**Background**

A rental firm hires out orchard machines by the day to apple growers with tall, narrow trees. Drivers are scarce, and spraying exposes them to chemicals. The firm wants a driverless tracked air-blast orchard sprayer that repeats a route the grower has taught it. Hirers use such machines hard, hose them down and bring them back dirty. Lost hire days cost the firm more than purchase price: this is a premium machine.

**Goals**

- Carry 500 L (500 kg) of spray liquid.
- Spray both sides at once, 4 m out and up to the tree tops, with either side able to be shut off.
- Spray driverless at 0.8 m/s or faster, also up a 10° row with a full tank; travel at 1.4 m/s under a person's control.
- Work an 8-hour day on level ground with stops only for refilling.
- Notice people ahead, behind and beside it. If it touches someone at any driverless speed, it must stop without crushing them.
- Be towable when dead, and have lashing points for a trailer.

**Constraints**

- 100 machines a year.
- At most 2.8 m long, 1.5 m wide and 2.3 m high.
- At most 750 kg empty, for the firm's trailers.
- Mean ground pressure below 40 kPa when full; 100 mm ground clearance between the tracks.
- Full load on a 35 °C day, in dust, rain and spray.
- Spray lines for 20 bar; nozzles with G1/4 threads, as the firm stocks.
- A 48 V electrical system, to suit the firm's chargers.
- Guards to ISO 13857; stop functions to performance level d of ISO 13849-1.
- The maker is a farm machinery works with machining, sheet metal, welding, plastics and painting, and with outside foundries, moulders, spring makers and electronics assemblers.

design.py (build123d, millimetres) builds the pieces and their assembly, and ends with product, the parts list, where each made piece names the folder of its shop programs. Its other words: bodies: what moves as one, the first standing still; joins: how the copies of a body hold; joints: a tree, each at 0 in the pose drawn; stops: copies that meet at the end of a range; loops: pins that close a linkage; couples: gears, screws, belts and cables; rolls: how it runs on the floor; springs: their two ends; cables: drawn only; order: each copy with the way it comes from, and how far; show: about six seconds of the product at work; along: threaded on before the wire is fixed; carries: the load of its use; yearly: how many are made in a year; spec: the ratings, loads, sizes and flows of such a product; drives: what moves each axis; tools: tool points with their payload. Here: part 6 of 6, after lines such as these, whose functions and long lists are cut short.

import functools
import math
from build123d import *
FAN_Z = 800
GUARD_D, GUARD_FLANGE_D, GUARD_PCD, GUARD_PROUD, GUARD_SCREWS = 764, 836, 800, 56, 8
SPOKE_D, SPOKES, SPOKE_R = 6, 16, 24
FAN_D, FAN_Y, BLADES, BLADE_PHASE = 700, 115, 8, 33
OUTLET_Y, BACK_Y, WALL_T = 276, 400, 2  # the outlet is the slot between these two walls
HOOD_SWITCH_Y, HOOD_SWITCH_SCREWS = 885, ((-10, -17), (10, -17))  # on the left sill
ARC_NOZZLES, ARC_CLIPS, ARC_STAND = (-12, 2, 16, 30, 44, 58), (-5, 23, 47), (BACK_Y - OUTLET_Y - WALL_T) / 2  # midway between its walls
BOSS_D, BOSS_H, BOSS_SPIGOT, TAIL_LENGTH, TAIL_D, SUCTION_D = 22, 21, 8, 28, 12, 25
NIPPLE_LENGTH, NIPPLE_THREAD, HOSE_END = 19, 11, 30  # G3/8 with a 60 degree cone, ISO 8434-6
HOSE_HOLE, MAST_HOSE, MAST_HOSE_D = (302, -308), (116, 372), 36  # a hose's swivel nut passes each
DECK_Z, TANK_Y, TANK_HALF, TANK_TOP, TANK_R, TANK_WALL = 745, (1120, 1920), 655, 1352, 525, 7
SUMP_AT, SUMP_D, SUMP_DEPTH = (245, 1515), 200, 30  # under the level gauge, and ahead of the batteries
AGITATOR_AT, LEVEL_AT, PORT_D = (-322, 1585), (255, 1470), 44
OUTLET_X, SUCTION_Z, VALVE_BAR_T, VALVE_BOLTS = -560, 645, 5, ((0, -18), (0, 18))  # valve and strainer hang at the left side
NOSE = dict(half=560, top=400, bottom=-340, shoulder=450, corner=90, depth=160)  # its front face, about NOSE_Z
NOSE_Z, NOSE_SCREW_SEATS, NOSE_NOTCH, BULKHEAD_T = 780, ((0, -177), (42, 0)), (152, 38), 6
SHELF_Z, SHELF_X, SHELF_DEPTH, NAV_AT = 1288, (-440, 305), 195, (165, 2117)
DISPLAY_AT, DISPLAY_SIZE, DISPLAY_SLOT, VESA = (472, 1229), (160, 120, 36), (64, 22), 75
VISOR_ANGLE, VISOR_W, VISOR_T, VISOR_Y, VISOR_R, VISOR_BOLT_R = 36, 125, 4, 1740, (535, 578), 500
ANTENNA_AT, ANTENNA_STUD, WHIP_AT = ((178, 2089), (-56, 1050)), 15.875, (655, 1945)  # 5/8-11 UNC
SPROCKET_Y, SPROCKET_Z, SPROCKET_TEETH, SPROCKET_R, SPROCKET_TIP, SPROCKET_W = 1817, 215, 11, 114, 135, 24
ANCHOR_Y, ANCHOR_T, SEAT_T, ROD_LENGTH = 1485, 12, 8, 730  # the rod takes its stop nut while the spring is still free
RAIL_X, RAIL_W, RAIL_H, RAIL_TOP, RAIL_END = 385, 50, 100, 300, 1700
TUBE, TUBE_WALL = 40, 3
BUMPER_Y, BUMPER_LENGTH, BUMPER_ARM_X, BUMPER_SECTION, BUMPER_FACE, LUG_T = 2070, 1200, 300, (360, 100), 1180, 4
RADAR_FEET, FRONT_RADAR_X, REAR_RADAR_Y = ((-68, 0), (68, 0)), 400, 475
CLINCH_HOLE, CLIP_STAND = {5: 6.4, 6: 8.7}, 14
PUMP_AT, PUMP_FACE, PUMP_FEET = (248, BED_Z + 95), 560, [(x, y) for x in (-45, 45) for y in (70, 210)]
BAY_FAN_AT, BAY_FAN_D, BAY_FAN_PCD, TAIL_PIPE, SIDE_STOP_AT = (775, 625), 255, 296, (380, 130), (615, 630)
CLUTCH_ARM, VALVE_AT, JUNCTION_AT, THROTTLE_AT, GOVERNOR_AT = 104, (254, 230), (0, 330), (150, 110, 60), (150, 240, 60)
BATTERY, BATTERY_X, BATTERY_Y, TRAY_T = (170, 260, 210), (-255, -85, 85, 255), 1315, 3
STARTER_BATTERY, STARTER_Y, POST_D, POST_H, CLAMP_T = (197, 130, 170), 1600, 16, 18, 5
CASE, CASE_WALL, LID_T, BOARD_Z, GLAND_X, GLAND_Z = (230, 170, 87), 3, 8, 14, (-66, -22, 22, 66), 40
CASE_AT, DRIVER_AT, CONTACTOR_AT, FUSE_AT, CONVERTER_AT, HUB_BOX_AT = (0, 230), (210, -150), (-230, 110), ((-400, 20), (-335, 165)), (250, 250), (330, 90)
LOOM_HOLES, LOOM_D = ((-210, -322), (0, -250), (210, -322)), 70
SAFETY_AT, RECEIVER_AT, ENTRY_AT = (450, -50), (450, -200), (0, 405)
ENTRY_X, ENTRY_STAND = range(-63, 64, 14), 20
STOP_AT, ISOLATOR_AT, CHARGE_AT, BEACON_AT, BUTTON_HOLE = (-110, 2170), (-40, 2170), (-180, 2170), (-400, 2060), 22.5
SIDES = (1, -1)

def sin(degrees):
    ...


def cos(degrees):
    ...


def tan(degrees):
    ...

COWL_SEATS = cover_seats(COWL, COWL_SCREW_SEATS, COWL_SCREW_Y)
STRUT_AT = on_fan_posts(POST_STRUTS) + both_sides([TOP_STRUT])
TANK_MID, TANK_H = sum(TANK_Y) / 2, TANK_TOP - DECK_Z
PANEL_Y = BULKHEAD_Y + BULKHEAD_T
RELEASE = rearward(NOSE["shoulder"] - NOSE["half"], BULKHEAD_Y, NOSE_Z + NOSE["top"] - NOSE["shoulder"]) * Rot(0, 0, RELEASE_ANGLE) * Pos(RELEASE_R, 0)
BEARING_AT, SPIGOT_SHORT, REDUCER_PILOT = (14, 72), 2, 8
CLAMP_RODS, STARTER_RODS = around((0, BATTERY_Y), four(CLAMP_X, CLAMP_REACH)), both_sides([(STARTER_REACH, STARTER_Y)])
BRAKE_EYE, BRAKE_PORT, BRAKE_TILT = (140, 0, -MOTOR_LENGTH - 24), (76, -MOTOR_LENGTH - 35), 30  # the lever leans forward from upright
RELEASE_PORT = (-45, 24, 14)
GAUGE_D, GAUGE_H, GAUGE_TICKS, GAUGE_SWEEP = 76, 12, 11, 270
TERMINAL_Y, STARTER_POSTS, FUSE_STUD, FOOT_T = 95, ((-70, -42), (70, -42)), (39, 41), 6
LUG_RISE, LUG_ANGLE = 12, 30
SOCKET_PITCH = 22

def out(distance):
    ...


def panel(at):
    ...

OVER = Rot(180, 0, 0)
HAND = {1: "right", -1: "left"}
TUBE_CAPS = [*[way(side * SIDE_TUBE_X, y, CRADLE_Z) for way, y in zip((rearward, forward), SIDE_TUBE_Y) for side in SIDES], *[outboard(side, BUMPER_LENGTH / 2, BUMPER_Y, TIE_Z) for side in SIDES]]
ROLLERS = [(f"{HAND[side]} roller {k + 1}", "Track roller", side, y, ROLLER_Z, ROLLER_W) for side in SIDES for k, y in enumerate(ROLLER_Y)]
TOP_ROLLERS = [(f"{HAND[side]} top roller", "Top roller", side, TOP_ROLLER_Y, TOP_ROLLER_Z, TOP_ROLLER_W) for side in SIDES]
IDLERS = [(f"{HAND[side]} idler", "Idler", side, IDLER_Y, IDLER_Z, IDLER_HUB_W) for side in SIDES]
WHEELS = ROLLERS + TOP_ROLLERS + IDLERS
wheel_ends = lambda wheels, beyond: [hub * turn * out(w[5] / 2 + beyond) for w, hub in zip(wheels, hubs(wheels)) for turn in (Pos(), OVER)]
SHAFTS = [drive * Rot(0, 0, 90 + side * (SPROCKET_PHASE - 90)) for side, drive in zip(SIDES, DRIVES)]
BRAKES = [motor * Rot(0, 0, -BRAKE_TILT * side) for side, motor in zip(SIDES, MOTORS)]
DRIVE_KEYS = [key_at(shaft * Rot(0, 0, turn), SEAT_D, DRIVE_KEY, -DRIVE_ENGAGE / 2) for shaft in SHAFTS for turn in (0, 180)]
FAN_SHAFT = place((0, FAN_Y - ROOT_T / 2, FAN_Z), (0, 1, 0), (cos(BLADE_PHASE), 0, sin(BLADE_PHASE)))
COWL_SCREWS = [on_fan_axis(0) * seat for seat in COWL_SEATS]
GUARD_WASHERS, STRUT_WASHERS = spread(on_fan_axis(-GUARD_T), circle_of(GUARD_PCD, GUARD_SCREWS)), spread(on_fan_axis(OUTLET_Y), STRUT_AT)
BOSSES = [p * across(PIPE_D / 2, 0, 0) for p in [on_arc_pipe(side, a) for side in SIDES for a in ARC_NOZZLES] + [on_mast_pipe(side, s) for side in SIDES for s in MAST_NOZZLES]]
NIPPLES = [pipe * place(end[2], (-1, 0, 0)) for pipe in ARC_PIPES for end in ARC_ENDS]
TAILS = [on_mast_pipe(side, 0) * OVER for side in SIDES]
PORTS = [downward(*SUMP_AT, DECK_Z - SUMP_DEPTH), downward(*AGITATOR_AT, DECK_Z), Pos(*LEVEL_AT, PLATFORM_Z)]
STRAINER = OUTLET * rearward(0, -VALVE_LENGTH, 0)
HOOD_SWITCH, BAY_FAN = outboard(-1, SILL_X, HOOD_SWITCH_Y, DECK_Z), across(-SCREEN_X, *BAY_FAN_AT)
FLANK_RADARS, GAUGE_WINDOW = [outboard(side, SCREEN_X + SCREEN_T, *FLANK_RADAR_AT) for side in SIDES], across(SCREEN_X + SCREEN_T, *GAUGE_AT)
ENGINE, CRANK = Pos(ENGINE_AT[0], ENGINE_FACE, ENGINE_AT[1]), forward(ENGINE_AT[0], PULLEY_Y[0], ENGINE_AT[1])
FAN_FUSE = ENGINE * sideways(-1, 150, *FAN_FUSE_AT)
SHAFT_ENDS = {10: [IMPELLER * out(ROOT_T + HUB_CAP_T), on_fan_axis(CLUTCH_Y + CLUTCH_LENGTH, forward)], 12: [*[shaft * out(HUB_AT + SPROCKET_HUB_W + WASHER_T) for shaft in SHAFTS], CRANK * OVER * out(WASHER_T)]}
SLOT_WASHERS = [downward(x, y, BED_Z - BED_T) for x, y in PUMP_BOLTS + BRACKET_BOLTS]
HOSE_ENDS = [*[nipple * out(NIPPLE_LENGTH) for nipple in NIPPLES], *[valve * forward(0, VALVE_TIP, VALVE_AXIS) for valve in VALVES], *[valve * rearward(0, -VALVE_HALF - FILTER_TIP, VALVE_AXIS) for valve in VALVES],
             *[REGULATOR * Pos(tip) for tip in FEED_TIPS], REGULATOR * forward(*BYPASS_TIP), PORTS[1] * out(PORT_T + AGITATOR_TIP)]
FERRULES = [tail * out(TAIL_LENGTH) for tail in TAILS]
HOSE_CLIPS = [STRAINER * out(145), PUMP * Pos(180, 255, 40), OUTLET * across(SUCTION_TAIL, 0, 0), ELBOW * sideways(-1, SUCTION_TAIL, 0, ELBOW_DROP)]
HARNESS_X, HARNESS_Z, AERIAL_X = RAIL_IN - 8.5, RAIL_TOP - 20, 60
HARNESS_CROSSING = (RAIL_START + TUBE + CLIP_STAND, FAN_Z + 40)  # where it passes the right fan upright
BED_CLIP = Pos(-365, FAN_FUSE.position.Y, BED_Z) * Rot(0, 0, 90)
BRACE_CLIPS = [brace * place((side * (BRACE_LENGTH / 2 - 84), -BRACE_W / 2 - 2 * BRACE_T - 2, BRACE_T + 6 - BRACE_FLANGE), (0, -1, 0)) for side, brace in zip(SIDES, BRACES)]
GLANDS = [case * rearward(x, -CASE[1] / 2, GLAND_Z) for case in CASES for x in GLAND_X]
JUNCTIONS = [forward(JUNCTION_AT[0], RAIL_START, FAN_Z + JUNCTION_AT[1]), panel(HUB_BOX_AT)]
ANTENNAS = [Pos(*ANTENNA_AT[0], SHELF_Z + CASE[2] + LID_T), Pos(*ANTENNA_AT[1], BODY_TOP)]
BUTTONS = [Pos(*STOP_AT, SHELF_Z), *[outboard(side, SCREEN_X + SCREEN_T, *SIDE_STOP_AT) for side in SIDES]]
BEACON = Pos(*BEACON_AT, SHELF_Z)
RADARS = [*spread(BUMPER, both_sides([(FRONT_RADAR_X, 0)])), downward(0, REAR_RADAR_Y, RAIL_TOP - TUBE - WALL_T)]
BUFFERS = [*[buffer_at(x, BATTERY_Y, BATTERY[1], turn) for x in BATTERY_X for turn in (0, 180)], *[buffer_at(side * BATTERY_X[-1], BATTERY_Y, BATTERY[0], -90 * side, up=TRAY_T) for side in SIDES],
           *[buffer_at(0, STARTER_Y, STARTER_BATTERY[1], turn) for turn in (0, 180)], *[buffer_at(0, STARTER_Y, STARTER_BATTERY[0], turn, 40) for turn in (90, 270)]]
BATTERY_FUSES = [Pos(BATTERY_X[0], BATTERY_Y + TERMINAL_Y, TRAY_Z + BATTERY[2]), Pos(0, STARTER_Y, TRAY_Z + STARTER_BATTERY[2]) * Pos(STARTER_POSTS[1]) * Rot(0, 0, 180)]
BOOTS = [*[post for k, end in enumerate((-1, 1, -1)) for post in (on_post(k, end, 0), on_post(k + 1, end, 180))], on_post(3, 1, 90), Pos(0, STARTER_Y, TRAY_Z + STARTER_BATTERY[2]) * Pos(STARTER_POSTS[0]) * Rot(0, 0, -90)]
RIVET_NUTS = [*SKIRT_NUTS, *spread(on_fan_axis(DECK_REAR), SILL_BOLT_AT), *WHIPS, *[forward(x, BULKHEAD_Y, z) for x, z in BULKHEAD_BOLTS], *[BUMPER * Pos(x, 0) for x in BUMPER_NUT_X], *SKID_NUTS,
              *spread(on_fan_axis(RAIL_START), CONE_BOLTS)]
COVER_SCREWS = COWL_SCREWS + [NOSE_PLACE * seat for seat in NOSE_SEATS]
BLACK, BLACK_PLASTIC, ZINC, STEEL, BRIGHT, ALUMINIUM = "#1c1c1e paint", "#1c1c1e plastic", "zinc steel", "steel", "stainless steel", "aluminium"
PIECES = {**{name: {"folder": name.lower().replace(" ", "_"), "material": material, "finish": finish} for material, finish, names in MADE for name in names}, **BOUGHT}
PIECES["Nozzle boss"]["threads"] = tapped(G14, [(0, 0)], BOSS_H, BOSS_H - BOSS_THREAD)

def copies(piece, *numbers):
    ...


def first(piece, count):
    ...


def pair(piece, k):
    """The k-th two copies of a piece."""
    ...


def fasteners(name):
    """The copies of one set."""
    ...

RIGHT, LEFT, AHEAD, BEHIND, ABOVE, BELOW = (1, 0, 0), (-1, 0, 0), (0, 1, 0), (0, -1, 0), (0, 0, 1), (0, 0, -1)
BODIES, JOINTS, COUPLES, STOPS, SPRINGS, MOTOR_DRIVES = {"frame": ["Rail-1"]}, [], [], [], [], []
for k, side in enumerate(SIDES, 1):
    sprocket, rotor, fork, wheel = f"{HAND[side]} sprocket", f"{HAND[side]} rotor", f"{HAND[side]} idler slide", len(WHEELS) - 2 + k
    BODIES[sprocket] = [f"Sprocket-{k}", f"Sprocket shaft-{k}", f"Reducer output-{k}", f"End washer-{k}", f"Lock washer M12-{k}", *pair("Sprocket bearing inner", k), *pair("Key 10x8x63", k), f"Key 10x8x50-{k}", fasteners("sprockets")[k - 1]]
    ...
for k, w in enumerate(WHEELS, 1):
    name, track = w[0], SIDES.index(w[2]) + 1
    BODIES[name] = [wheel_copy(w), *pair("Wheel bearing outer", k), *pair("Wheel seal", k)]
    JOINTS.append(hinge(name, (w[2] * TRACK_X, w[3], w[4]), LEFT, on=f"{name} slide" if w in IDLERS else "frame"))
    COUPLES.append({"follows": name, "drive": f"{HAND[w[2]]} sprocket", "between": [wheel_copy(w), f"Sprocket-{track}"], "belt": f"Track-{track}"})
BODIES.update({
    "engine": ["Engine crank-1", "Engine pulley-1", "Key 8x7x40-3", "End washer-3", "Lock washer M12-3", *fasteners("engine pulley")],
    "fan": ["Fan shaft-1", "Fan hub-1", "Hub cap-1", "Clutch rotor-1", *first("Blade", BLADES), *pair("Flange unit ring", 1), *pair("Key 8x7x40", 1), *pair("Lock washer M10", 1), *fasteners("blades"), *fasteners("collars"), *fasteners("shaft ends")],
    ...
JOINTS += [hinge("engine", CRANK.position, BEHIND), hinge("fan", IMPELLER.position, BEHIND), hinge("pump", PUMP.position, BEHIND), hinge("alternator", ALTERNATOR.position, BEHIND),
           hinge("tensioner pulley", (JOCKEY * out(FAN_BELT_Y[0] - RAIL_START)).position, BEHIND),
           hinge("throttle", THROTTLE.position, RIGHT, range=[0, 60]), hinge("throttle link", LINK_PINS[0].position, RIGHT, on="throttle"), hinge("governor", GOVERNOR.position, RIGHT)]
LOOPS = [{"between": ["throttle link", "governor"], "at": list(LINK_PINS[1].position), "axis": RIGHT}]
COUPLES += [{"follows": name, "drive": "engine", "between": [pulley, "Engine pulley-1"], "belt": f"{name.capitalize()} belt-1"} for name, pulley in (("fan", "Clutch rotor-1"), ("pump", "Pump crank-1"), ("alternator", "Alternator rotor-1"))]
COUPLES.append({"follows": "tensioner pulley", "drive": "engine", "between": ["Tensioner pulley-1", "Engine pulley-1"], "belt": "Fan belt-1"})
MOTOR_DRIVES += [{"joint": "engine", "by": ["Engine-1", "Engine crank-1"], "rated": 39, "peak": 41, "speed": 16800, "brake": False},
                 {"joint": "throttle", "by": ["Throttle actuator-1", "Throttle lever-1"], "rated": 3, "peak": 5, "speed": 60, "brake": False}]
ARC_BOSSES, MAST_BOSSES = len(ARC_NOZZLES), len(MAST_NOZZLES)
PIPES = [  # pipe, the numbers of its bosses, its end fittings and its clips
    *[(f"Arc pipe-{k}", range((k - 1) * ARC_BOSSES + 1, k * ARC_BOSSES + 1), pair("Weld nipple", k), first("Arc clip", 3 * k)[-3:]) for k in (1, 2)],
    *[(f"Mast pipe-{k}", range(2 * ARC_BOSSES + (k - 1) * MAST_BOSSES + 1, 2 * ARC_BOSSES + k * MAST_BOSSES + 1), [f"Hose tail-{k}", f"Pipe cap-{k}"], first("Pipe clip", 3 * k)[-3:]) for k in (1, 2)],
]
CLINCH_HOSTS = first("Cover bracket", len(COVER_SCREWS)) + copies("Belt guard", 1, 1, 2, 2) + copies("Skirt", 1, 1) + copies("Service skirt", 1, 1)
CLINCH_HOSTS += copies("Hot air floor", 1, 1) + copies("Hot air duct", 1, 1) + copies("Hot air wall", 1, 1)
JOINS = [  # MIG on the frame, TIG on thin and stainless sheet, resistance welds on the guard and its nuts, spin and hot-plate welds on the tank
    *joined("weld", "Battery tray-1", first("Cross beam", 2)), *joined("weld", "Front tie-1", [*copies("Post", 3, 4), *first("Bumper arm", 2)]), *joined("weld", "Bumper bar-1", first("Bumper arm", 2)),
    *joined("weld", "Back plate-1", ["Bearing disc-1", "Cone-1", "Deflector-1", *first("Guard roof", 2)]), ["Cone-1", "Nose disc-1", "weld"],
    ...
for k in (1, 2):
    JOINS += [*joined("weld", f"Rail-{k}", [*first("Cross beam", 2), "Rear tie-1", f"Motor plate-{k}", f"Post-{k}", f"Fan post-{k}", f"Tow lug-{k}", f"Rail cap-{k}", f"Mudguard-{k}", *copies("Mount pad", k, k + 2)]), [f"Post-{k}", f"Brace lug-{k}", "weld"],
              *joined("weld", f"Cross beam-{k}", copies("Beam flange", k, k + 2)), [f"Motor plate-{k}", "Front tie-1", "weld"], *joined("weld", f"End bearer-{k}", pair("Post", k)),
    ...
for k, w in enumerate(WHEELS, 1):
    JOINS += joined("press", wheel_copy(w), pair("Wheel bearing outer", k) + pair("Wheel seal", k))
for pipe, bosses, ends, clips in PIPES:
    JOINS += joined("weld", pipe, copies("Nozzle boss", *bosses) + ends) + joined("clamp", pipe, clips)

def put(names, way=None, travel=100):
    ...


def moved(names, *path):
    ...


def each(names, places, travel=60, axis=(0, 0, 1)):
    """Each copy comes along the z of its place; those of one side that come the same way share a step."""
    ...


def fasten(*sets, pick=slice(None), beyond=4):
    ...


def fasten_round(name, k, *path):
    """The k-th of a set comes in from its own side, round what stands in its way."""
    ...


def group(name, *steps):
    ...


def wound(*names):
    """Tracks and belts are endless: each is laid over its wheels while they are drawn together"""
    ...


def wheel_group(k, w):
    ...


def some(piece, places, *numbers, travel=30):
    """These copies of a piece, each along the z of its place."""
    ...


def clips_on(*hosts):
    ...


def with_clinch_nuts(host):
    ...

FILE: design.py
def pipe_group(pipe, bosses, ends, clips):
    """The clips open to take the pipe; they are drawn shut, and threaded on"""
    k, on_mast = int(pipe[-1]), pipe.startswith("Mast")
    places = [TAILS[k - 1], TAILS[k - 1] * OVER] if on_mast else NIPPLES[2 * k - 2:2 * k]
    return group(pipe.lower(), put(pipe), [{"put": clips, "along": pipe}], some("Nozzle boss", BOSSES, *bosses), each(ends, places, 30), some("Nozzle", BOSSES, *bosses), some("Ferrule", FERRULES, k) if on_mast else [])


def running_gear(k, side):
    outward, inward, one = (side, 0, 0), (-side, 0, 0), slice(k - 1, k)
    bearing = lambda n: [f"Sprocket bearing inner-{n}", f"Sprocket bearing outer-{n}"]
    on_from_ahead = lambda name, travel: put(fasteners(name)[one], AHEAD, travel)
    return [
        *group(f"channel {k}", put(f"Track beam-{k}"), put(first("Weld nut M12", 8 * k)[-8:], outward, 20)),
        *group(f"beam {k}", put(f"Spring anchor-{k}"), put(f"Spring seat-{k}", BEHIND, 40), put(f"Spring guide-{k}", BEHIND, 40), put(f"@channel {k}", ABOVE, 200), put(pair("Roller ear", k), ABOVE)),
        *put(f"@beam {k}", outward, 200), *fasten("beams", pick=slice(8 * k - 8, 8 * k)),
        *group(f"fork {k}", put(f"Fork nose-{k}"), put(pair("Fork cheek", k), ABOVE), put(f"Tension rod-{k}", AHEAD, 40), *[on_from_ahead(name, ROD_LENGTH) for name in ("rod lock", "tension lock", "tension")],
               put(f"Spring seat-{k + 2}", AHEAD, ROD_LENGTH), put(f"Recoil spring-{k}", AHEAD, ROD_LENGTH)),
        *put(f"@fork {k}", BEHIND, 980), *on_from_ahead("stop", 115), *on_from_ahead("stop lock", 115),
        *group(f"gearmotor {k}", put(copies("Reducer", k) + copies("Reducer input", k) + copies("Reducer output", k)), put([f"{piece}-{k}" for piece in ("Motor", "Motor rotor", "Motor brake", "Motor encoder")], inward, 70),
               fasten("motors", pick=slice(4 * k - 4, 4 * k))),
        *moved(f"@gearmotor {k}", (-(REDUCER_PILOT + 1) * side, 0, 0), (0, 0, -100), (0, 700, 0)),
        *group(f"spindle {k}", put(f"Sprocket shaft-{k}"), put(bearing(2 * k - 1), inward, 120), put(f"Bearing sleeve-{k}", outward, 160), put(bearing(2 * k), outward, 120), put(f"Bearing housing-{k}", outward, 190), put(f"Lip seal-{k}", outward, 90),
               put(f"Circlip-{k}", inward, 100), some("Key 10x8x63", DRIVE_KEYS, 2 * k - 1, 2 * k), each([f"Key 10x8x50-{k}"], [SHAFTS[k - 1]], 20, (1, 0, 0))),
        *put(f"@spindle {k}", outward, 300), *fasten("housings", pick=slice(6 * k - 6, 6 * k)), *put(f"Sprocket-{k}", outward, 160), *put(f"End washer-{k}", outward), *put(f"Lock washer M12-{k}", outward), *fasten("sprockets", pick=one),
    ]


def case_contents(k, board):
    its, way = slice(4 * k - 4, 4 * k), (AHEAD, ABOVE)[k - 1]
    return [*put(f"Case-{k}", way), *fasten("cases", pick=its), *each(first("Gland M20", 8)[its], GLANDS[its], 20), *put(board, way, 100), *fasten("boards", pick=its)]


def battery_rod(k, rod):
    return [*group(rod.lower(), put(rod), put(fasteners("batteries")[k], ABOVE, 30)), *put(f"@{rod.lower()}", ABOVE, 260)]


WASHERS, WIDE_WASHERS = first("Washer M6", len(COVER_SCREWS)), first("Washer M10", len(SLOT_WASHERS + STRUT_WASHERS + GUARD_WASHERS))[len(SLOT_WASHERS):]
ORDER = [
    *put(first("Cross beam", 2)), *put(pair("Beam flange", 1), RIGHT), *put(pair("Beam flange", 2), LEFT), *put("Battery tray-1", ABOVE), *put(first("Rail", 2), ABOVE), *put("Belt pan-1", BEHIND, 250), *put("Rear tie-1", ABOVE),
    *put("Motor plate-1", RIGHT, 30), *put("Motor plate-2", LEFT, 30), *put("Front tie-1", ABOVE), *put(first("Bumper arm", 2), AHEAD), *put("Bumper bar-1", AHEAD), *put(first("Mount pad", 4), ABOVE),
    *put(first("Fan post", 2), ABOVE), *put(first("Post", 4), ABOVE), *put(first("End bearer", 2), ABOVE), *put(first("Side tube", 2), ABOVE), *put(first("Bearer", 2), ABOVE),
    *put("Mast tie-1", AHEAD), *put("Mast shelf-1", BEHIND, 120), *put(first("Fan upright", 2), BEHIND), *put(first("Rear upright", 2), BEHIND), *put("Heat shield-1", BEHIND), *put(first("Front upright", 2), AHEAD, 30), *put(first("Tank key", 2), ABOVE),
    *put([*first("Tow lug", 2), "Valve bar-1"], BELOW, 60), *put("Antenna bracket-1", RIGHT, 30), *clips_on(*first("Rail", 2), *first("Bearer", 2), "Fan upright-1"),
    *put(first("Rail cap", 2), BEHIND, 30), *put("Brace lug-1", RIGHT, 30), *put("Brace lug-2", LEFT, 30), *put("Mudguard-1", RIGHT), *put("Mudguard-2", LEFT),
    *each(first("Rivet nut M8", len(RIVET_NUTS)), RIVET_NUTS, 20), *each(first("Tube cap", 6), TUBE_CAPS, 30), *some("Radar", RADARS, 1, 2, 3), *fasten("radars"), *fasten("radar nuts", beyond=100),

    *running_gear(1, 1), *running_gear(2, -1), *[step for k, w in enumerate(WHEELS, 1) for step in wheel_group(k, w)],
    *[step for wheels, way, travel in ((IDLERS, BEHIND, 250), (ROLLERS, BELOW, 150), (TOP_ROLLERS, ABOVE, 120)) for w in wheels for step in put(f"@{w[0]}", way, travel) + put(pair("Shim", WHEELS.index(w) + 1), way, travel)],
    *each(first("Guide bush", 4), wheel_ends(IDLERS, 0), 20), *fasten("idlers", "rollers"), *wound("Track-1", "Track-2"), *put("Safety edge-1", AHEAD), *fasten("safety edge"),
    *put(first("Battery buffer", len(BUFFERS)), ABOVE, 120), *put([*copies("Battery", 1, 3), "Starter battery-1"], ABOVE, 230), *put(copies("Battery", 2, 4), ABOVE, 230), *put([*first("Battery clamp", 2), "Starter clamp-1"], ABOVE),
    *[step for k, rod in enumerate(first("Battery rod", len(CLAMP_RODS)) + first("Starter rod", len(STARTER_RODS))) for step in battery_rod(k, rod)], *fasten("battery nuts"), *put(first("Battery fuse", 2) + first("Terminal boot", len(BOOTS)), ABOVE, 30),
    *put("Skid plate-1", BELOW, 80), *fasten("skid plate"),

    *group("cone", put("Cone-1"), put("Nose disc-1", AHEAD, 200)),
    *group("front wall", put("Back plate-1"), put("Bearing disc-1", BEHIND), put("@cone", BEHIND), put("Deflector-1", BEHIND), put(first("Guard roof", 2), AHEAD), clips_on("Back plate-1")),
    *put("@front wall", BEHIND, 200), *fasten("back plate", "back plate nuts", "cone", beyond=40), *put(["Flange unit-1", "Flange unit ring-1"], BEHIND), *put(["Flange unit-2", "Flange unit ring-2"], AHEAD), *fasten("flange units", beyond=40),
    *put("Fan shaft-1", BEHIND, 480), *fasten("collars", pick=slice(1)), *fasten("collars", pick=slice(1, 2)), *each(pair("Key 8x7x40", 1), [FAN_SHAFT] * 2, 20, (1, 0, 0)), *put(["Clutch field-1", "Clutch rotor-1"], AHEAD, 200), *fasten("torque arm", beyond=260),
    *group("impeller", put("Fan hub-1"), put(first("Blade", BLADES), BEHIND), put("Hub cap-1", BEHIND), fasten("blades")), *put("@impeller", BEHIND), *some("Lock washer M10", SHAFT_ENDS[10], 1, 2), *fasten("shaft ends"),
    *put(["Tensioner-1", "Tensioner pulley-1"], AHEAD, 200), *fasten("tensioner"), *put(first("Hose grommet", 2), AHEAD, 20),
    *[step for k in (1, 2) for step in group(f"valve {k}", put(f"Section valve-{k}"), put(f"Line filter-{k}", BELOW, 20), some("Hose end", HOSE_ENDS, k + 4, k + 6)) + put(f"@valve {k}", AHEAD, 200)], *fasten("valves"), *put("Junction box-1", AHEAD), *fasten("junction", beyond=200), *fasten("junction nuts"),
    *[step for pipe in PIPES for step in pipe_group(*pipe)], *put("@arc pipe-1", BEHIND), *put("@arc pipe-2", BEHIND), *fasten("arc clips", beyond=60), *some("Hose end", HOSE_ENDS, 1, 2, 3, 4, travel=15),
    *put(first("Strut", len(STRUT_AT)), BEHIND, 120), *fasten("struts, posts", "struts, top", beyond=40),

    *[step for host in dict.fromkeys(CLINCH_HOSTS) for step in with_clinch_nuts(host)],
    *group("hot air duct", put("@hot air duct-1"), put("@hot air wall-1", LEFT), put("Hot air seal-1", (-sin(10), 0, cos(10)), 40)),
    *group("power pack", put("Engine bed-1"), clips_on("Engine bed-1"), put(["Engine-1", "Engine crank-1", "Fuel tank-1", "Silencer-1", "Governor lever-1"], ABOVE), put(["Throttle actuator-1", "Throttle lever-1"], RIGHT), fasten("throttle"),
           put("Throttle link-1", RIGHT), put(first("Shoulder screw", 2), RIGHT, 20), put("Fan fuse-1", LEFT, 40), fasten("fan fuse"),
           put(["Pump-1", "Pump crank-1"], RIGHT, 300), some("Washer M10", SLOT_WASHERS, 1, 2, 3, 4), fasten("engine and pump"), put("Regulator-1", ABOVE, 30), put("Pressure sensor-1", LEFT, 15), some("Hose end", HOSE_ENDS, 9, 10, 11), put("Hose clip-2", ABOVE, 30),
           put("Alternator bracket-1", BEHIND), some("Washer M10", SLOT_WASHERS, 5, 6), fasten("bracket", "bracket nuts"), moved(["Alternator-1", "Alternator rotor-1"], (0, 55, 0), (0, 0, 40), (-300, 0, 0)), fasten("alternator"),
           moved("@hot air floor-1", (-8, 0, 0), (0, -8, 0), (-86, 0, 0), (0, 0, 25), (-300, 0, 0)), *[moved(bolt, (20, 0, 0), (0, way, 0)) for bolt, way in zip(fasteners("hot air floor"), (-200, 200))],
           put("@hot air duct", ABOVE, 260), fasten("hot air duct", "hot air wall"),
           each(["Key 8x7x40-3"], [CRANK], 20, (1, 0, 0)), put("Engine pulley-1", BEHIND, 110), put("End washer-3", BEHIND), put("Lock washer M12-3", BEHIND), fasten("engine pulley")),
    *put(first("Rubber mount", 4), ABOVE, 40),
    {**moved("@power pack", (0, 0, 84), (-1200, 0, 0))[0], "aside": {"Tensioner pulley-1": [-21, 0, 16]}},  # it slides in over the left mudguard, with the tensioner's arm held back as for a belt
    *[step for k in range(4) for step in fasten_round("mounts", k, (0, 0, 20), (0, 200 if k < 2 else -60, 0), (0, 0, 40), (400, 0, 0))],
    *wound("Fan belt-2", "Fan belt-1", "Alternator belt-1", "Pump belt-1"),  # over the free end of the engine's pulley, its innermost groove first
    *[step for k, way in ((1, RIGHT), (2, LEFT)) for step in group(f"brace {k}", put(f"Brace-{k}"), clips_on(f"Brace-{k}")) + put(f"@brace {k}", way, 300)], *fasten("braces"),
    *[step for k in range(4) for step in fasten_round("brace nuts", k, (-20, 0, 0), (0, 0, 100) if k % 2 else (0, 80, 0), (400, 0, 0))],
    *put("@belt guard-1", RIGHT), *put("@belt guard-2", LEFT), *fasten("belt guards"), *put("Right sill-1", RIGHT), *put("Left sill-1", LEFT), *fasten("sills, rear", "sill nuts", "sills, front"), *put("Hood switch-1", RIGHT, 30), *fasten("hood switch"),

    *group("duct flange", put("Duct flange-1"), put(first("Weld nut M10", GUARD_SCREWS), AHEAD, 20)),
    *group("duct", put("Outlet wall-1"), put("Duct-1", BEHIND), put("Outlet guard-1", AHEAD), *[put(f"@{host.lower()}", BEHIND) for host in CLINCH_HOSTS[:len(COWL_SEATS)]], put("@duct flange", BEHIND)),
    *put("@duct", BEHIND, 460), *put(WIDE_WASHERS[:len(STRUT_AT)], BEHIND, 10), *fasten("struts, rear"),
    *put("Cowl-1", BEHIND, 300), *each(WASHERS[:len(COWL_SEATS)], COWL_SCREWS, 10), *fasten("cowl"),
    *group("guard", put("Inner guard wire-1"), put("Outer guard wire-1", AHEAD), put(first("Guard spoke", SPOKES), AHEAD), put("Guard disc-1", BEHIND), put("Guard collar-1", AHEAD), put("Guard flange-1", AHEAD)), *put("@guard", BEHIND),
    *put(WIDE_WASHERS[len(STRUT_AT):], BEHIND, 70), *fasten("guard"),
    *put("Band-1", ABOVE, 950), *fasten("band", "band nuts"),
    *group("mast", put("Mast foot-1"), put("Mast-1", ABOVE), put("Mast rib-1", BEHIND), put(first("Mast grommet", 2), ABOVE, 20), put("@mast pipe-1", BEHIND), put("@mast pipe-2", BEHIND), fasten("mast clips")), *put("@mast", ABOVE), *fasten("mast", "mast nuts"),

    *group("outlet", put("Outlet valve-1"), put("Suction strainer-1", BEHIND, 60), some("Hose clip", HOSE_CLIPS, 1, 3)), *put("@outlet", BELOW, 80), *fasten("outlet valve"),
    *group("tank", put("Tank-1"), each(first("Tank port", 3), PORTS, 40), put("Sump elbow-1", BELOW, 40), put("Agitator-1", BELOW, 130), put("Level gauge-1", ABOVE, 620),
           put(["Lid ring-1", "Basket-1", "Lid-1"], ABOVE, 260), some("Hose end", HOSE_ENDS, 12), some("Hose clip", HOSE_CLIPS, 4)),
    *put("@tank", ABOVE, 800),
    *[step for k in (1, 2) for step in group(f"strap {k}", put(f"Tank strap-{k}"), put(f"Strap stud-{2 * k - 1}", RIGHT), put(f"Strap stud-{2 * k}", LEFT)) + put(f"@strap {k}", ABOVE, 700)], *fasten("straps"),
    *group("right screen", put("Right screen-1"), put("Stop button-2", RIGHT), put("Panel nut-2", LEFT, 45), put(["Flank radar-1", "Gauge window-1"], RIGHT), fasten("flank radars", pick=slice(2)), fasten("gauge window")),
    *group("left screen", put("Left screen-1"), put("Stop button-3", LEFT), put("Panel nut-3", RIGHT, 45), put("Bay fan-1", RIGHT), fasten("bay fan"), put("Flank radar-2", LEFT), fasten("flank radars", pick=slice(2, 4))),
    *put("@skirt-1", RIGHT, 320), *put("@service skirt-1", LEFT, 320), *fasten("skirts"), *put("@right screen", ABOVE, 950), *moved("@left screen", (-23, 0, 0), (0, 0, 950)), *fasten("screens", pick=slice(4)),
    *[step for k in range(4, 8) for step in fasten_round("screens", k, (0, -20, 0), (0, 0, -20), (200, 0, 0))], *put("Satellite antenna-2", ABOVE), *put("Antenna nut-2", BELOW, 30),

    *group("navigation lid", put("Navigation lid-1"), put("Satellite antenna-1", ABOVE), put("Antenna nut-1", BELOW, 30)),
    *group("controls", put("Bulkhead-1"), put(first("Loom grommet", 3), AHEAD, 20), put([*first("Motor driver", 2), "Contactor-1", "Alternator fuse-1", "Converter fuse-1", "Converter-1", "Junction box-2", "Display-1"], AHEAD, 220),
           put(["Safety controller-1", "Stop receiver-1", "Cable entry-1"], AHEAD, 220), fasten("panel", "display"),
           *[put(f"@{host.lower()}", AHEAD) for host in CLINCH_HOSTS[len(COWL_SEATS):len(COVER_SCREWS)]], fasten("nose brackets"),
           case_contents(1, "Controller board-1"), put("Case lid-1", AHEAD), case_contents(2, "Navigation computer-1"), put("@navigation lid", ABOVE), fasten("case lids"),
           put(["Stop button-1", "Beacon-1"], ABOVE), put(["Isolator-1", "Charging socket-1"], BELOW, 70), put(copies("Panel nut", 1, 6), BELOW, 45), put(copies("Panel nut", 4, 5), ABOVE, 60), put("Release lever-1", BEHIND), fasten("release lever", beyond=260),
           put("Visor-1", (cos(VISOR_ANGLE), 0, sin(VISOR_ANGLE)), 200), fasten("visor"), fasten("visor nuts", beyond=260)),
    *put("@controls", AHEAD, 300), *fasten("bulkhead"), *put(first("Whip antenna", 2), ABOVE, 20),
    *put("Nose cover-1", AHEAD, 260), *each(WASHERS[len(COWL_SEATS):], COVER_SCREWS[len(COWL_SEATS):], 10), *fasten("nose"),
    *group("hood", put("Hood-1"), put(pair("Clinch nut M5", 1), LEFT, 20), put(pair("Clinch nut M5", 2), RIGHT, 20)), *put("@hood", ABOVE, 650),
    *[step for k in range(1, 5) for step in put([f"Latch-{k}", f"Latch keeper-{k}"], RIGHT if k < 3 else LEFT)], *fasten("latches", "keepers"),
]


# ---------------------------------------------------------------- hoses and cables
def lead(d, finish, *corners):
    """A hose or cable on the frame, through corners that are rounded to a little over three diameters."""
    points, radius = [Vector(c) for c in corners], 3.2 * d
    ways = [(b - a).normalized() for a, b in zip(points, points[1:])]
    through = [(points[0], ways[0])]
    for p, a, b in zip(points[1:], ways, ways[1:]):
        half = a.get_angle(b) / 2
        middle = [(p + (b - a).normalized() * radius * (1 / cos(half) - 1), (a + b).normalized())] * (half > 20)
        through += [(p - a * radius * tan(half), a), *middle, (p + b * radius * tan(half), b)]
    through.append((points[-1], ways[-1]))
    return {"d": d, "finish": finish, "through": [["frame", [round(v, 1) for v in p], [round(v, 3) for v in way]] for p, way in through]}


def off(where, *steps):
    """Corners that leave a port along its z."""
    return [tuple((where * out(step)).position) for step in steps]


def flip(side, *corners):
    return [(side * x, y, z) for x, y, z in corners]


def nose(x, ahead, z):
    """A point so far ahead of the bulkhead."""
    return x, PANEL_Y + ahead, z


def through_loom(hole, x, up, behind=1930, ahead=54):
    """Two corners that pass a loom hole from the rear, off its centre."""
    return [(LOOM_HOLES[hole][0] + x, y, NOSE_Z + LOOM_HOLES[hole][1] + up) for y in (behind, PANEL_Y + ahead)]


def socket(box, column, row, length=30):
    """Out of a socket so many pitches right of the box's middle, in its upper (1) or lower (-1) row."""
    return off(box * Pos(-SOCKET_PITCH * column, SOCKET_PITCH / 2 * row), 46, 46 + length)


def through_entry(k, below, above):
    return [nose(ENTRY_X[k], ENTRY_STAND, z) for z in (below, above)]


def along_rail(side, up, start):
    """A thin lead beside the harness, through the clips on a rail."""
    return [(side * (HARNESS_X - 8), y, HARNESS_Z + 5.5 * up) for y in (start, 1640 - 10 * up)]


def under_brace(side, up, *corners):
    """Corners at these x of a thin lead that comes from the screen through the clip on the brace."""
    at = (BRACE_CLIPS[SIDES.index(side)] * out(CLIP_STAND)).position
    return flip(side, *[(x, at.Y, at.Z + 3 * up) for x in corners])


def to_safety(hole, x, up, behind, column):
    """Through a loom hole to the safety controller's lower row."""
    return [*through_loom(hole, x, up, behind, 76), nose(SAFETY_AT[0] + SOCKET_PITCH * column, 76, 510 - 30 * column), *socket(SAFETY, column, -1)[::-1]]

def gland(case, k, length):
    """From the board's edge out through a gland."""
    where = GLANDS[4 * case + k]
    return [(where * Pos(0, -19, -36)).position, *off(where, -16, length)]


def round_the_nose(angles):
    return [nose(NOSE["half"] - NOSE["shoulder"] + 503 * cos(a), 14, NOSE_Z + NOSE["top"] - NOSE["shoulder"] + 503 * sin(a)) for a in angles]


HOSE, PLUS, MINUS, SIGNAL, MOTOR_LEAD = "black rubber", "#c0281e plastic", BLACK_PLASTIC, "#55585c plastic", "#e8731a plastic"
STUD, FUSE, PLUG = 68, 43, 32
(REAR_BOX, FRONT_BOX), SAFETY = JUNCTIONS, panel(SAFETY_AT)
SLEEVES = [end * out(HOSE_END) for end in HOSE_ENDS]
from_fuse = lambda k, length: [(BATTERY_FUSES[k] * Pos(0, FUSE_STUD[0] + step, FUSE_STUD[1])).position for step in (4, length)]
from_post = lambda k, length: [(BOOTS[k] * Pos(step, 0, LUG_RISE + step * tan(LUG_ANGLE))).position for step in (POST_D / 2, length)]
on_engine = lambda *corners: [(ENGINE * Pos(corner)).position for corner in corners]

# Liquid: sump, outlet valve, strainer, pump, regulator; then a valve and a filter for each side, its arc pipe and its mast pipe.
# Of the pump's 40 L/min the eighteen nozzles take 27 at 1.5 MPa, and the bypass stirs the tank with the rest. Each pressure hose is crimped on the bench, and comes off by its swivel nuts.
HOSES = [
    lead(32, "#d8d2b0 plastic", *off(HOSE_CLIPS[3], 0), *off(HOSE_CLIPS[2], 0)),
    lead(32, "#d8d2b0 plastic", *off(HOSE_CLIPS[0], 0, 135), (300, 1190, SUCTION_Z), (270, 840, SUCTION_Z), *off(HOSE_CLIPS[1], 72, 0)),
    lead(16, HOSE, *off(SLEEVES[10], 0, 255), (150, 1060, 540), *off(SLEEVES[11], 150, 0)),
    lead(16, HOSE, *off(SLEEVES[9], 0, 357), (370, 540, 1170), *off(SLEEVES[4], 63, 0)),
    lead(16, HOSE, *off(SLEEVES[8], 0, 307), (250, 620, 1215), (-160, 540, 1215), *off(SLEEVES[5], 63, 0)),
]
for k, side in enumerate(SIDES):
    HOSES += [lead(16, HOSE, *off(SLEEVES[6 + k], 0, 125), *flip(side, *[(HOSE_HOLE[0], y, FAN_Z + HOSE_HOLE[1]) for y in (446, BACK_Y - ARC_STAND)]), *off(SLEEVES[2 * k], 80, 0)),
              lead(16, "#cfd2d4 plastic", *off(SLEEVES[2 * k + 1], 0, 72), (side * MAST_HOSE[0], 385, 1358), *off(FERRULES[k], 29, 0))]

# 48 V rail, 72 Ah, 35 mm2: four batteries in series, a 200 A fuse on their post, isolator, contactor, both drivers.
#   The alternator gives 37 A or 1.8 kW; driving at 0.8 m/s on level ground takes 1.3 kW, the brakes and the 12 V rail 0.25; on a slope the batteries make up the rest.
#   It and the charging socket, for a 30 A mains charger in the shed, feed the batteries by a 50 A fuse, with the isolator on or off.
# 12 V rail, 20 A: the converter, behind the isolator and a 10 A fuse, feeds the controller board; that feeds the front harness by one 7.5 A fuse, and the rear one by two.
# Starter, 12 V 150 A, 25 mm2: a battery of its own, with a fuse on its post. The engine's coil charges it, and by a 15 A fuse at its plug runs the bay's fan, 7 A, which carries off the heat of alternator, pump, belts and crankcase.
#   Motors, 50 A rated and 90 A peak each: their drivers, by the orange leads, 3 x 16 mm2.
#   Brakes, 48 V 0.5 A, their levers' switches, and encoders, 5 V: the signal plug of their driver, which refuses to drive while a lever is drawn. Drivers: CAN and enable from the board's J4.
#   Three stop buttons, radio stop, hood switch, bumper, five radars and the contactor's mirror contact: each on its own two-channel port of the safety controller, 1.8 A in all.
#     Its outputs reach J2 by the front junction box: A holds the contactor, 0.3 A, and relay K1; B the drivers' enable and relay K2. K1 and K2 in series feed J3.
#     Either channel stops both drivers, so that the brakes fall in, shuts the valves, frees fan and pump and stops the engine.
#     Driverless, the machine is held to 0.8 m/s, and to 0.7 downhill, from which it needs up to 212 of the bumper's 250 mm with no help from a radar; 1.58 m/s takes the transmitter's enabling button.
#     The two front radars and the rear one slow it to 0.5 m/s at 3 m and stop it at 1.2 m. The flank radars bar a start or a pivot turn while anyone stands within 1 m of a side.
#   Beacon and sounder, 0.3 A: a low-side switch on J2, for three seconds before engine, fan, spray or tracks start; the beacon flashes on while they run.
#   Level gauge, 0.5 to 4.5 V: an input on J2; with the tank empty the pump's clutch opens, and the engine runs on to charge.
#   Engine speed, oil pressure, head temperature and spray pressure, 0.5 to 4.5 V: inputs on J3, by the rear junction box. Every input has a suppressor, a series resistor and a clamp; the CAN bus has a suppressor at J2 and at J4.
#   Navigation computer, 1 A, and its display, 0.7 A: supply and CAN on J2. The satellite antennas and the right whip: its coaxial inputs. The left whip: the stop receiver's.
#   Valves, 1.5 A each, fan clutch, 3.8 A, pump clutch, 2 A, run solenoid, 1 A, and starter relay, 0.3 A: low-side switches on J3, by the rear junction box. Throttle actuator, 1.5 A: supply and pulse on J3.
POWER = [
    *[lead(11, PLUS, *from_post(k, (BATTERY_X[1] - BATTERY_X[0]) / 2), from_post(k + 1, 0)[0]) for k in (0, 2, 4)],  # the links arch over the hold-down bars
    lead(11, PLUS, *from_fuse(0, 80), *through_loom(1, -18, -8, 1850, 98), nose(-400, 98, 560), nose(-400, FUSE, 700), nose(-400, FUSE, 763)),
    lead(11, MINUS, *from_post(6, 70), *through_loom(1, 18, -8, 1850, STUD), nose(180, STUD, 580), nose(180, STUD, 658)),
    lead(11, MINUS, nose(173, STUD, 665), nose(-173, STUD, 665)),
    lead(11, PLUS, nose(-406, FUSE, 769), nose(-475, FUSE, 769), nose(-475, FUSE, 960), nose(-230, 44, 1140), *through_entry(3, 1138, 1267), nose(-53, 118, 1267)),
    lead(11, PLUS, nose(-27, 118, 1267), *through_entry(4, 1120, 1267)[::-1], nose(-245, STUD, 1112), nose(-245, STUD, 896)),
    lead(11, PLUS, nose(-215, STUD, 884), nose(-215, STUD, 800), nose(-240, STUD, 730), nose(-240, STUD, 672)),
    lead(11, PLUS, nose(-209, STUD, 890), nose(-150, STUD, 890), nose(-100, 108, 800), nose(240, 108, 760), nose(240, STUD, 710), nose(240, STUD, 672)),
    lead(8, PLUS, (-341, 726, 572), (-341, 780, 572), (-341, 850, 500), (-341, 1060, 455), (-HARNESS_X, 1090, HARNESS_Z + 4), (-HARNESS_X, 1650, HARNESS_Z + 4), *through_loom(0, -19, 8, 1850, 75), nose(-340, 75, 560), nose(-340, FUSE, 831), nose(-394, FUSE, 831)),
    lead(8, MINUS, (-321, 726, 572), (-321, 780, 572), (-321, 850, 490), (-321, 1045, 445), (-HARNESS_X, 1075, HARNESS_Z - 4), (-HARNESS_X, 1675, HARNESS_Z - 4), *through_loom(0, -19, -8, 1880, 112), nose(-180, 112, 610), nose(-180, STUD, 658)),
    lead(7, PLUS, nose(-188, 128, 1262), *through_entry(1, 1166, 1262)[::-1], nose(-200, 20, 1166), nose(-400, 20, 1010), nose(-400, FUSE, 890), nose(-400, FUSE, 837)),
    lead(7, MINUS, nose(-172, 128, 1262), *through_entry(2, 1154, 1262)[::-1], nose(-160, 20, 1154), nose(-160, 20, 850), nose(-180, STUD, 780), nose(-180, STUD, 672)),
    lead(5, PLUS, nose(-251, STUD, 890), nose(-275, STUD, 890), nose(-305, FUSE, 914), nose(-329, FUSE, 914)),
    lead(5, PLUS, nose(-329, FUSE, 976), nose(-285, FUSE, 976), nose(-285, 124, 930), nose(270, 124, 930), nose(270, 20, 940), nose(270, 20, 974)),
    lead(5, MINUS, nose(180, STUD, 672), nose(180, STUD, 830), nose(250, 20, 890), nose(250, 20, 974)),
    lead(10, PLUS, *from_fuse(1, 28), (55, 1445, 485), (55, 1120, 485), *on_engine((182, 400, -22), (182, 305, -22))),
    lead(10, MINUS, *from_post(7, 55), (-50, 1455, 485), (20, 1120, 455), *on_engine((182, 440, -72), (182, 300, -72))),
    lead(7, SIGNAL, *on_engine((-156, 250, -100)), (FAN_FUSE * Pos(25, 0, 6)).position),
    lead(7, SIGNAL, *off(FAN_FUSE, 28, 50), *[(BED_CLIP * Pos(0, y, CLIP_STAND)).position for y in (-40, 22)], (-418, BAY_FAN_AT[0], 420), (-450, BAY_FAN_AT[0] - 50, 420), *[(BAY_FAN * Pos(0, -BAY_FAN_D / 2 - drop, 34)).position for drop in (66, 12)]),
    *[lead(16, MOTOR_LEAD, nose(side * DRIVER_AT[0], PLUG, 546), *through_loom(1 + side, 0, 0, PANEL_Y + PLUG)[:1], (side * 200, SPROCKET_Y, 458), (side * 175, SPROCKET_Y, 327)) for side in SIDES],
]
SIGNALS = [
    lead(9, SIGNAL, *gland(0, 0, 70), nose(230, 20, 855), nose(230, 20, 974)),
    lead(10, SIGNAL, *gland(0, 1, 135), nose(330, 40, 780), nose(330, 20, 826)),
    lead(7, SIGNAL, *gland(0, 3, 150), nose(-225, PLUG, 765), nose(-225, PLUG, 714)),
    lead(7, SIGNAL, nose(-212, PLUG, 714), nose(-212, PLUG, 752), nose(0, 18, 752), nose(212, PLUG, 752), nose(212, PLUG, 714)),
    lead(11, SIGNAL, *gland(0, 2, 200), *through_loom(1, -12, 16, 1880)[::-1], (HARNESS_X, 1740, 440), (HARNESS_X, 1670, HARNESS_Z), (HARNESS_X, 462, HARNESS_Z), (349, 462, 350), (349, 413, 420), (349, 413, 760), (349, *HARNESS_CROSSING), (130, *HARNESS_CROSSING), (0, 422, 1020), (0, 422, 1086)),
    *[lead(6, SIGNAL, *flip(side, *start), *through_loom(1, side * aside, up, 1900, PLUG - back), *flip(side, nose(90, PLUG - back, 600), nose(90, PLUG - back, 738), nose(plug, PLUG - back, 738), nose(plug, PLUG - back, 714)))
      for side in SIDES for start, aside, up, back, plug in (([*[(BRAKES[0] * Pos(0, BRAKE_PORT[0] + step, BRAKE_PORT[1])).position for step in (0, 25)], (40, 1730, 330), (45, SPROCKET_Y, 400)], 24, 5, 8, 198), ([(19, SPROCKET_Y, 257), (19, SPROCKET_Y, 400)], 9, 4, -6, 192))],
    lead(5, SIGNAL, *socket(FRONT_BOX, -1.5, -1, 60), nose(-130, 108, 960), nose(-230, 84, 960), nose(-230, 22, 960), nose(-234, 22, 926)),
    lead(8, SIGNAL, *socket(FRONT_BOX, -0.5, 1, 40), nose(220, 74, 1120), *through_entry(6, 1126, 1266), nose(NAV_AT[0] + GLAND_X[0], 253, 1245), *gland(1, 3, 67)[::-1]),
    lead(5, SIGNAL, *socket(FRONT_BOX, 0.5, 1), nose(260, 64, 1130), nose(200, 20, 1160), *through_entry(8, 1160, 1256), nose(320, 24, 1256), (320, 1975, 1300), (255, 1935, 1346), (255, 1860, 1346), (255, 1780, 1309), (LEVEL_AT[0], LEVEL_AT[1] + GAUGE_D / 2, 1309)),
    lead(5, SIGNAL, *socket(FRONT_BOX, -1.5, 1, 40), nose(190, 86, 1000), nose(140, 112, 1160), nose(ENTRY_X[0], 112, 1160), *through_entry(0, 1182, 1252), (*BEACON_AT, 1246), *off(BEACON, -18)),
    lead(7, SIGNAL, *gland(1, 0, 60), nose(335, 224, 1310), nose(360, 84, DISPLAY_AT[1] - 20), nose(350, 20, DISPLAY_AT[1] - 20), nose(DISPLAY_AT[0] - DISPLAY_SIZE[0] / 2 - 10, 20, DISPLAY_AT[1] - 20)),
    *[lead(6, SIGNAL, *socket(REAR_BOX, 1.5 * side, 1), *flip(side, (VALVE_AT[0], 480, 1120), (VALVE_AT[0], 480, 1066))) for side in SIDES],
    lead(7, SIGNAL, *socket(REAR_BOX, -1.5, -1, 52), (-130, 500, 1000), (-130, 500, FAN_Z), (-88, 500, FAN_Z)),
    lead(8, SIGNAL, *socket(REAR_BOX, -0.5, -1, 75), (190, 640, 900), (190, 665, 640), *on_engine((218, 70, 50), (218, 70, -55), (172, 70, -55))),
    lead(6, SIGNAL, *socket(REAR_BOX, 0.5, -1, 60), (205, 620, 900), (190, 735, 650), (150, 735, 540), (150, 735, 480), (100, 705, 480), (100, 705, 518)),
    lead(6, SIGNAL, *socket(REAR_BOX, 1.5, -1, 60), (375, 547, 900), (375, 547, PUMP_AT[1]), (326, 547, PUMP_AT[1])),
    lead(5, SIGNAL, *socket(REAR_BOX, 0.5, 1, 90), (322, 655, 900), (322, 655, 531), (348, 655, 531)),
]
STOP_LEADS = [  # supply and outputs, mirror contact, nose button, radio; bumper, the front radars, the rear one; right button and radar, left button and radar, hood switch
    lead(7, SIGNAL, *socket(FRONT_BOX, 1.5, -1), *socket(SAFETY, -1, 1)[::-1]),
    lead(5, SIGNAL, *socket(SAFETY, -2, 1, 72), nose(-130, 116, 948), nose(-222, 88, 950), nose(-222, 22, 950), nose(-225, 22, 926)),
    lead(5, SIGNAL, *socket(SAFETY, 0, 1, 56), nose(420, 102, 950), nose(200, 102, 1112), *through_entry(5, 1112, 1256), nose(7, 70, 1256), nose(0, 120, 1226), (*STOP_AT, 1226), (*STOP_AT, SHELF_Z - 42)),
    lead(6, SIGNAL, nose(RECEIVER_AT[0], 20, 642), nose(SAFETY_AT[0], 20, 686)),
    lead(5, SIGNAL, (240, BUMPER_Y + TUBE, RAIL_TOP + LUG_T), (240, BUMPER_Y + TUBE, 350), (222, 1990, 350), *to_safety(2, 12, -17, 1990, 0)),
    lead(5, SIGNAL, (FRONT_RADAR_X, 2040, 336), (FRONT_RADAR_X, 2020, 336), (200, 2020, 336), (205, 1990, 380), *to_safety(2, 0, -23, 1990, 1)),
    lead(5, SIGNAL, (-FRONT_RADAR_X, 2040, 336), (-FRONT_RADAR_X, 2020, 336), (-290, 1990, 360), *through_loom(0, -12, -20, 1990, 114), nose(400, 114, 440), nose(472, 114, 500), *socket(SAFETY, 1, 1, 68)[::-1]),
    lead(5, SIGNAL, (0, 505, 222), (0, 560, 222), (HARNESS_X - 8, 650, 222), *along_rail(1, -1, 650), *to_safety(2, 20, -6, 1880, -1)),
    lead(5, SIGNAL, *off(BUTTONS[1], -42, -64), (482, 605, 405), *under_brace(1, -1, 482, 346), (346, 1045, 370), *along_rail(1, 0, 1080), *to_safety(2, 20, 6, 1860, -2)),
    lead(5, SIGNAL, *off(FLANK_RADARS[0], -18, -52), *under_brace(1, 1, 494, 340), (340, 1055, 385), *along_rail(1, 1, 1105), *to_safety(2, 12, 18, 1840, -3)),
    lead(5, SIGNAL, *off(BUTTONS[2], -42, -76), (-470, 615, 400), *under_brace(-1, -1, 470, 300), (-300, 1040, 370), (-300, 1065, HARNESS_Z - 5.5), *along_rail(-1, -1, 1120), *through_loom(0, -2, -22, 1900, 96), nose(440, 96, 440),
         nose(494, 96, 500), *socket(SAFETY, 2, -1, 50)[::-1]),
    lead(5, SIGNAL, *off(FLANK_RADARS[1], -18, -52), *under_brace(-1, 1, 494, 290), (-290, 1045, 380), (-290, 1075, HARNESS_Z), *along_rail(-1, 0, 1128), *through_loom(0, 12, -16, 1895, 124), nose(470, 124, 452),
         nose(516, 124, 520), *socket(SAFETY, 3, -1, 78)[::-1]),
    lead(5, SIGNAL, (-634, HOOD_SWITCH_Y, 815), (-634, HOOD_SWITCH_Y, 836), (-600, 1056, 836), (-570, 1056, 860), (-500, 1056, 860), (-500, 1050, 470), (-300, 1050, 470), (-300, 1090, HARNESS_Z + 5.5), *along_rail(-1, 1, 1135),
         *through_loom(0, 20, -6, 1860, 88), nose(460, 88, 446), nose(535, 88, 520), nose(550, 88, 741), *socket(SAFETY, 3, 1, 42)[::-1]),
]
# A Bowden cable draws the two brakes' levers together: its sheath bears on the left one, its wire on the right.
BRAKE_EYES = [brake * Pos(BRAKE_EYE) for brake in BRAKES]
BOWDEN = [
    lead(6, MINUS, *[(RELEASE * Pos(RELEASE_PORT) * Pos(-step, 0)).position for step in (10, 120)], (-300, 1978, 400), *off(BRAKE_EYES[1], 60, 3)),
    lead(2, BRIGHT, *[eye.position for eye in BRAKE_EYES]),
]
AERIALS = [
    lead(4, MINUS, *off(ANTENNAS[0], -16), (*ANTENNA_AT[0], SHELF_Z + BOARD_Z + 24)),
    lead(6, MINUS, *off(ANTENNAS[1], -16, -90), (AERIAL_X, 1050, 1150), (AERIAL_X, 1050, 693), (AERIAL_X, 1720, 693), *through_loom(1, 8, 20, 1880, 128),
         nose(150, 136, 700), nose(150, 136, 1100), nose(130, 30, 1144), *through_entry(7, 1144, 1258), nose(NAV_AT[0] + GLAND_X[1], 243, 1255), *gland(1, 2, 57)[::-1]),
    lead(6, MINUS, (WHIP_AT[0], WHIP_AT[1] + 11, 760), nose(WHIP_AT[0], 14, 760), *round_the_nose((15, 30, 45, 60, 75)), nose(NAV_AT[0] + GLAND_X[2], 120, 1250), nose(NAV_AT[0] + GLAND_X[2], 240, 1266), *gland(1, 1, 54)[::-1]),
    lead(6, MINUS, (-WHIP_AT[0], WHIP_AT[1] + 11, 760), (-WHIP_AT[0], 1992, 760), (-560, 1992, 640), *through_loom(0, 20, 8, 1990, 106), nose(RECEIVER_AT[0], 106, 492), nose(RECEIVER_AT[0], 20, 492), nose(RECEIVER_AT[0], 20, 518)),
]
CABLES = HOSES + POWER + SIGNALS + STOP_LEADS + BOWDEN + AERIALS

product = {
    "name": "Driverless tracked air-blast orchard sprayer",
    "yearly": 100,
    "pieces": PIECES,
    "bodies": BODIES,
    "joins": JOINS,
    "joints": JOINTS,
    "stops": STOPS,
    "loops": LOOPS,
    "couples": COUPLES,
    "springs": SPRINGS,
    "drives": MOTOR_DRIVES,
    "rolls": {"along": AHEAD, "wheels": [["right sprocket", "Sprocket-1"], ["left sprocket", "Sprocket-2"]]},
    "tools": [{"on": "Tank-1", "at": [0, TANK_MID, DECK_Z + 260], "payload_kg": 500}],
    "carries": [{"on": ["Tank-1"], "newtons": 4900}],
    "cables": CABLES,  # the hoses stand among them
    "order": ORDER,
    "show": [{"move": {"throttle": 60, "engine": 360}, "seconds": 1}, {"move": {"roll": 900, "engine": 1800}, "seconds": 3, "steady": True}, {"move": {"roll": 0, "engine": 2880, "throttle": 0}, "seconds": 2}],
    "spec": {"size": [2506, 1350, 2021], "grams": 750000, "volts": 48, "mates": [["Nozzle boss-1", "G1/4"]],
             "loads": [{"in": "Tank-1", "bar": 0.06}, *[{"in": pipe[0], "bar": 20} for pipe in PIPES], *[{"joint": f"{hand} sprocket", "newton_metres": 400} for hand in HAND.values()]],
             "flows": [{"of": "water", "bar": 20, "in": off(TAILS[0], TAIL_LENGTH - 3)[0], "out": off(BOSSES[2 * ARC_BOSSES], BOSS_H + 15)[0], "bore": 4},
                       {"of": "water", "bar": 0.06, "in": [*SUMP_AT, DECK_Z - SUMP_DEPTH + 12], "out": off(HOSE_CLIPS[3], -5)[0], "bore": 18},
                       {"of": "water", "bar": 0.06, "in": off(HOSE_CLIPS[2], -5)[0], "out": off(STRAINER, 140)[0], "bore": 18}]},
}
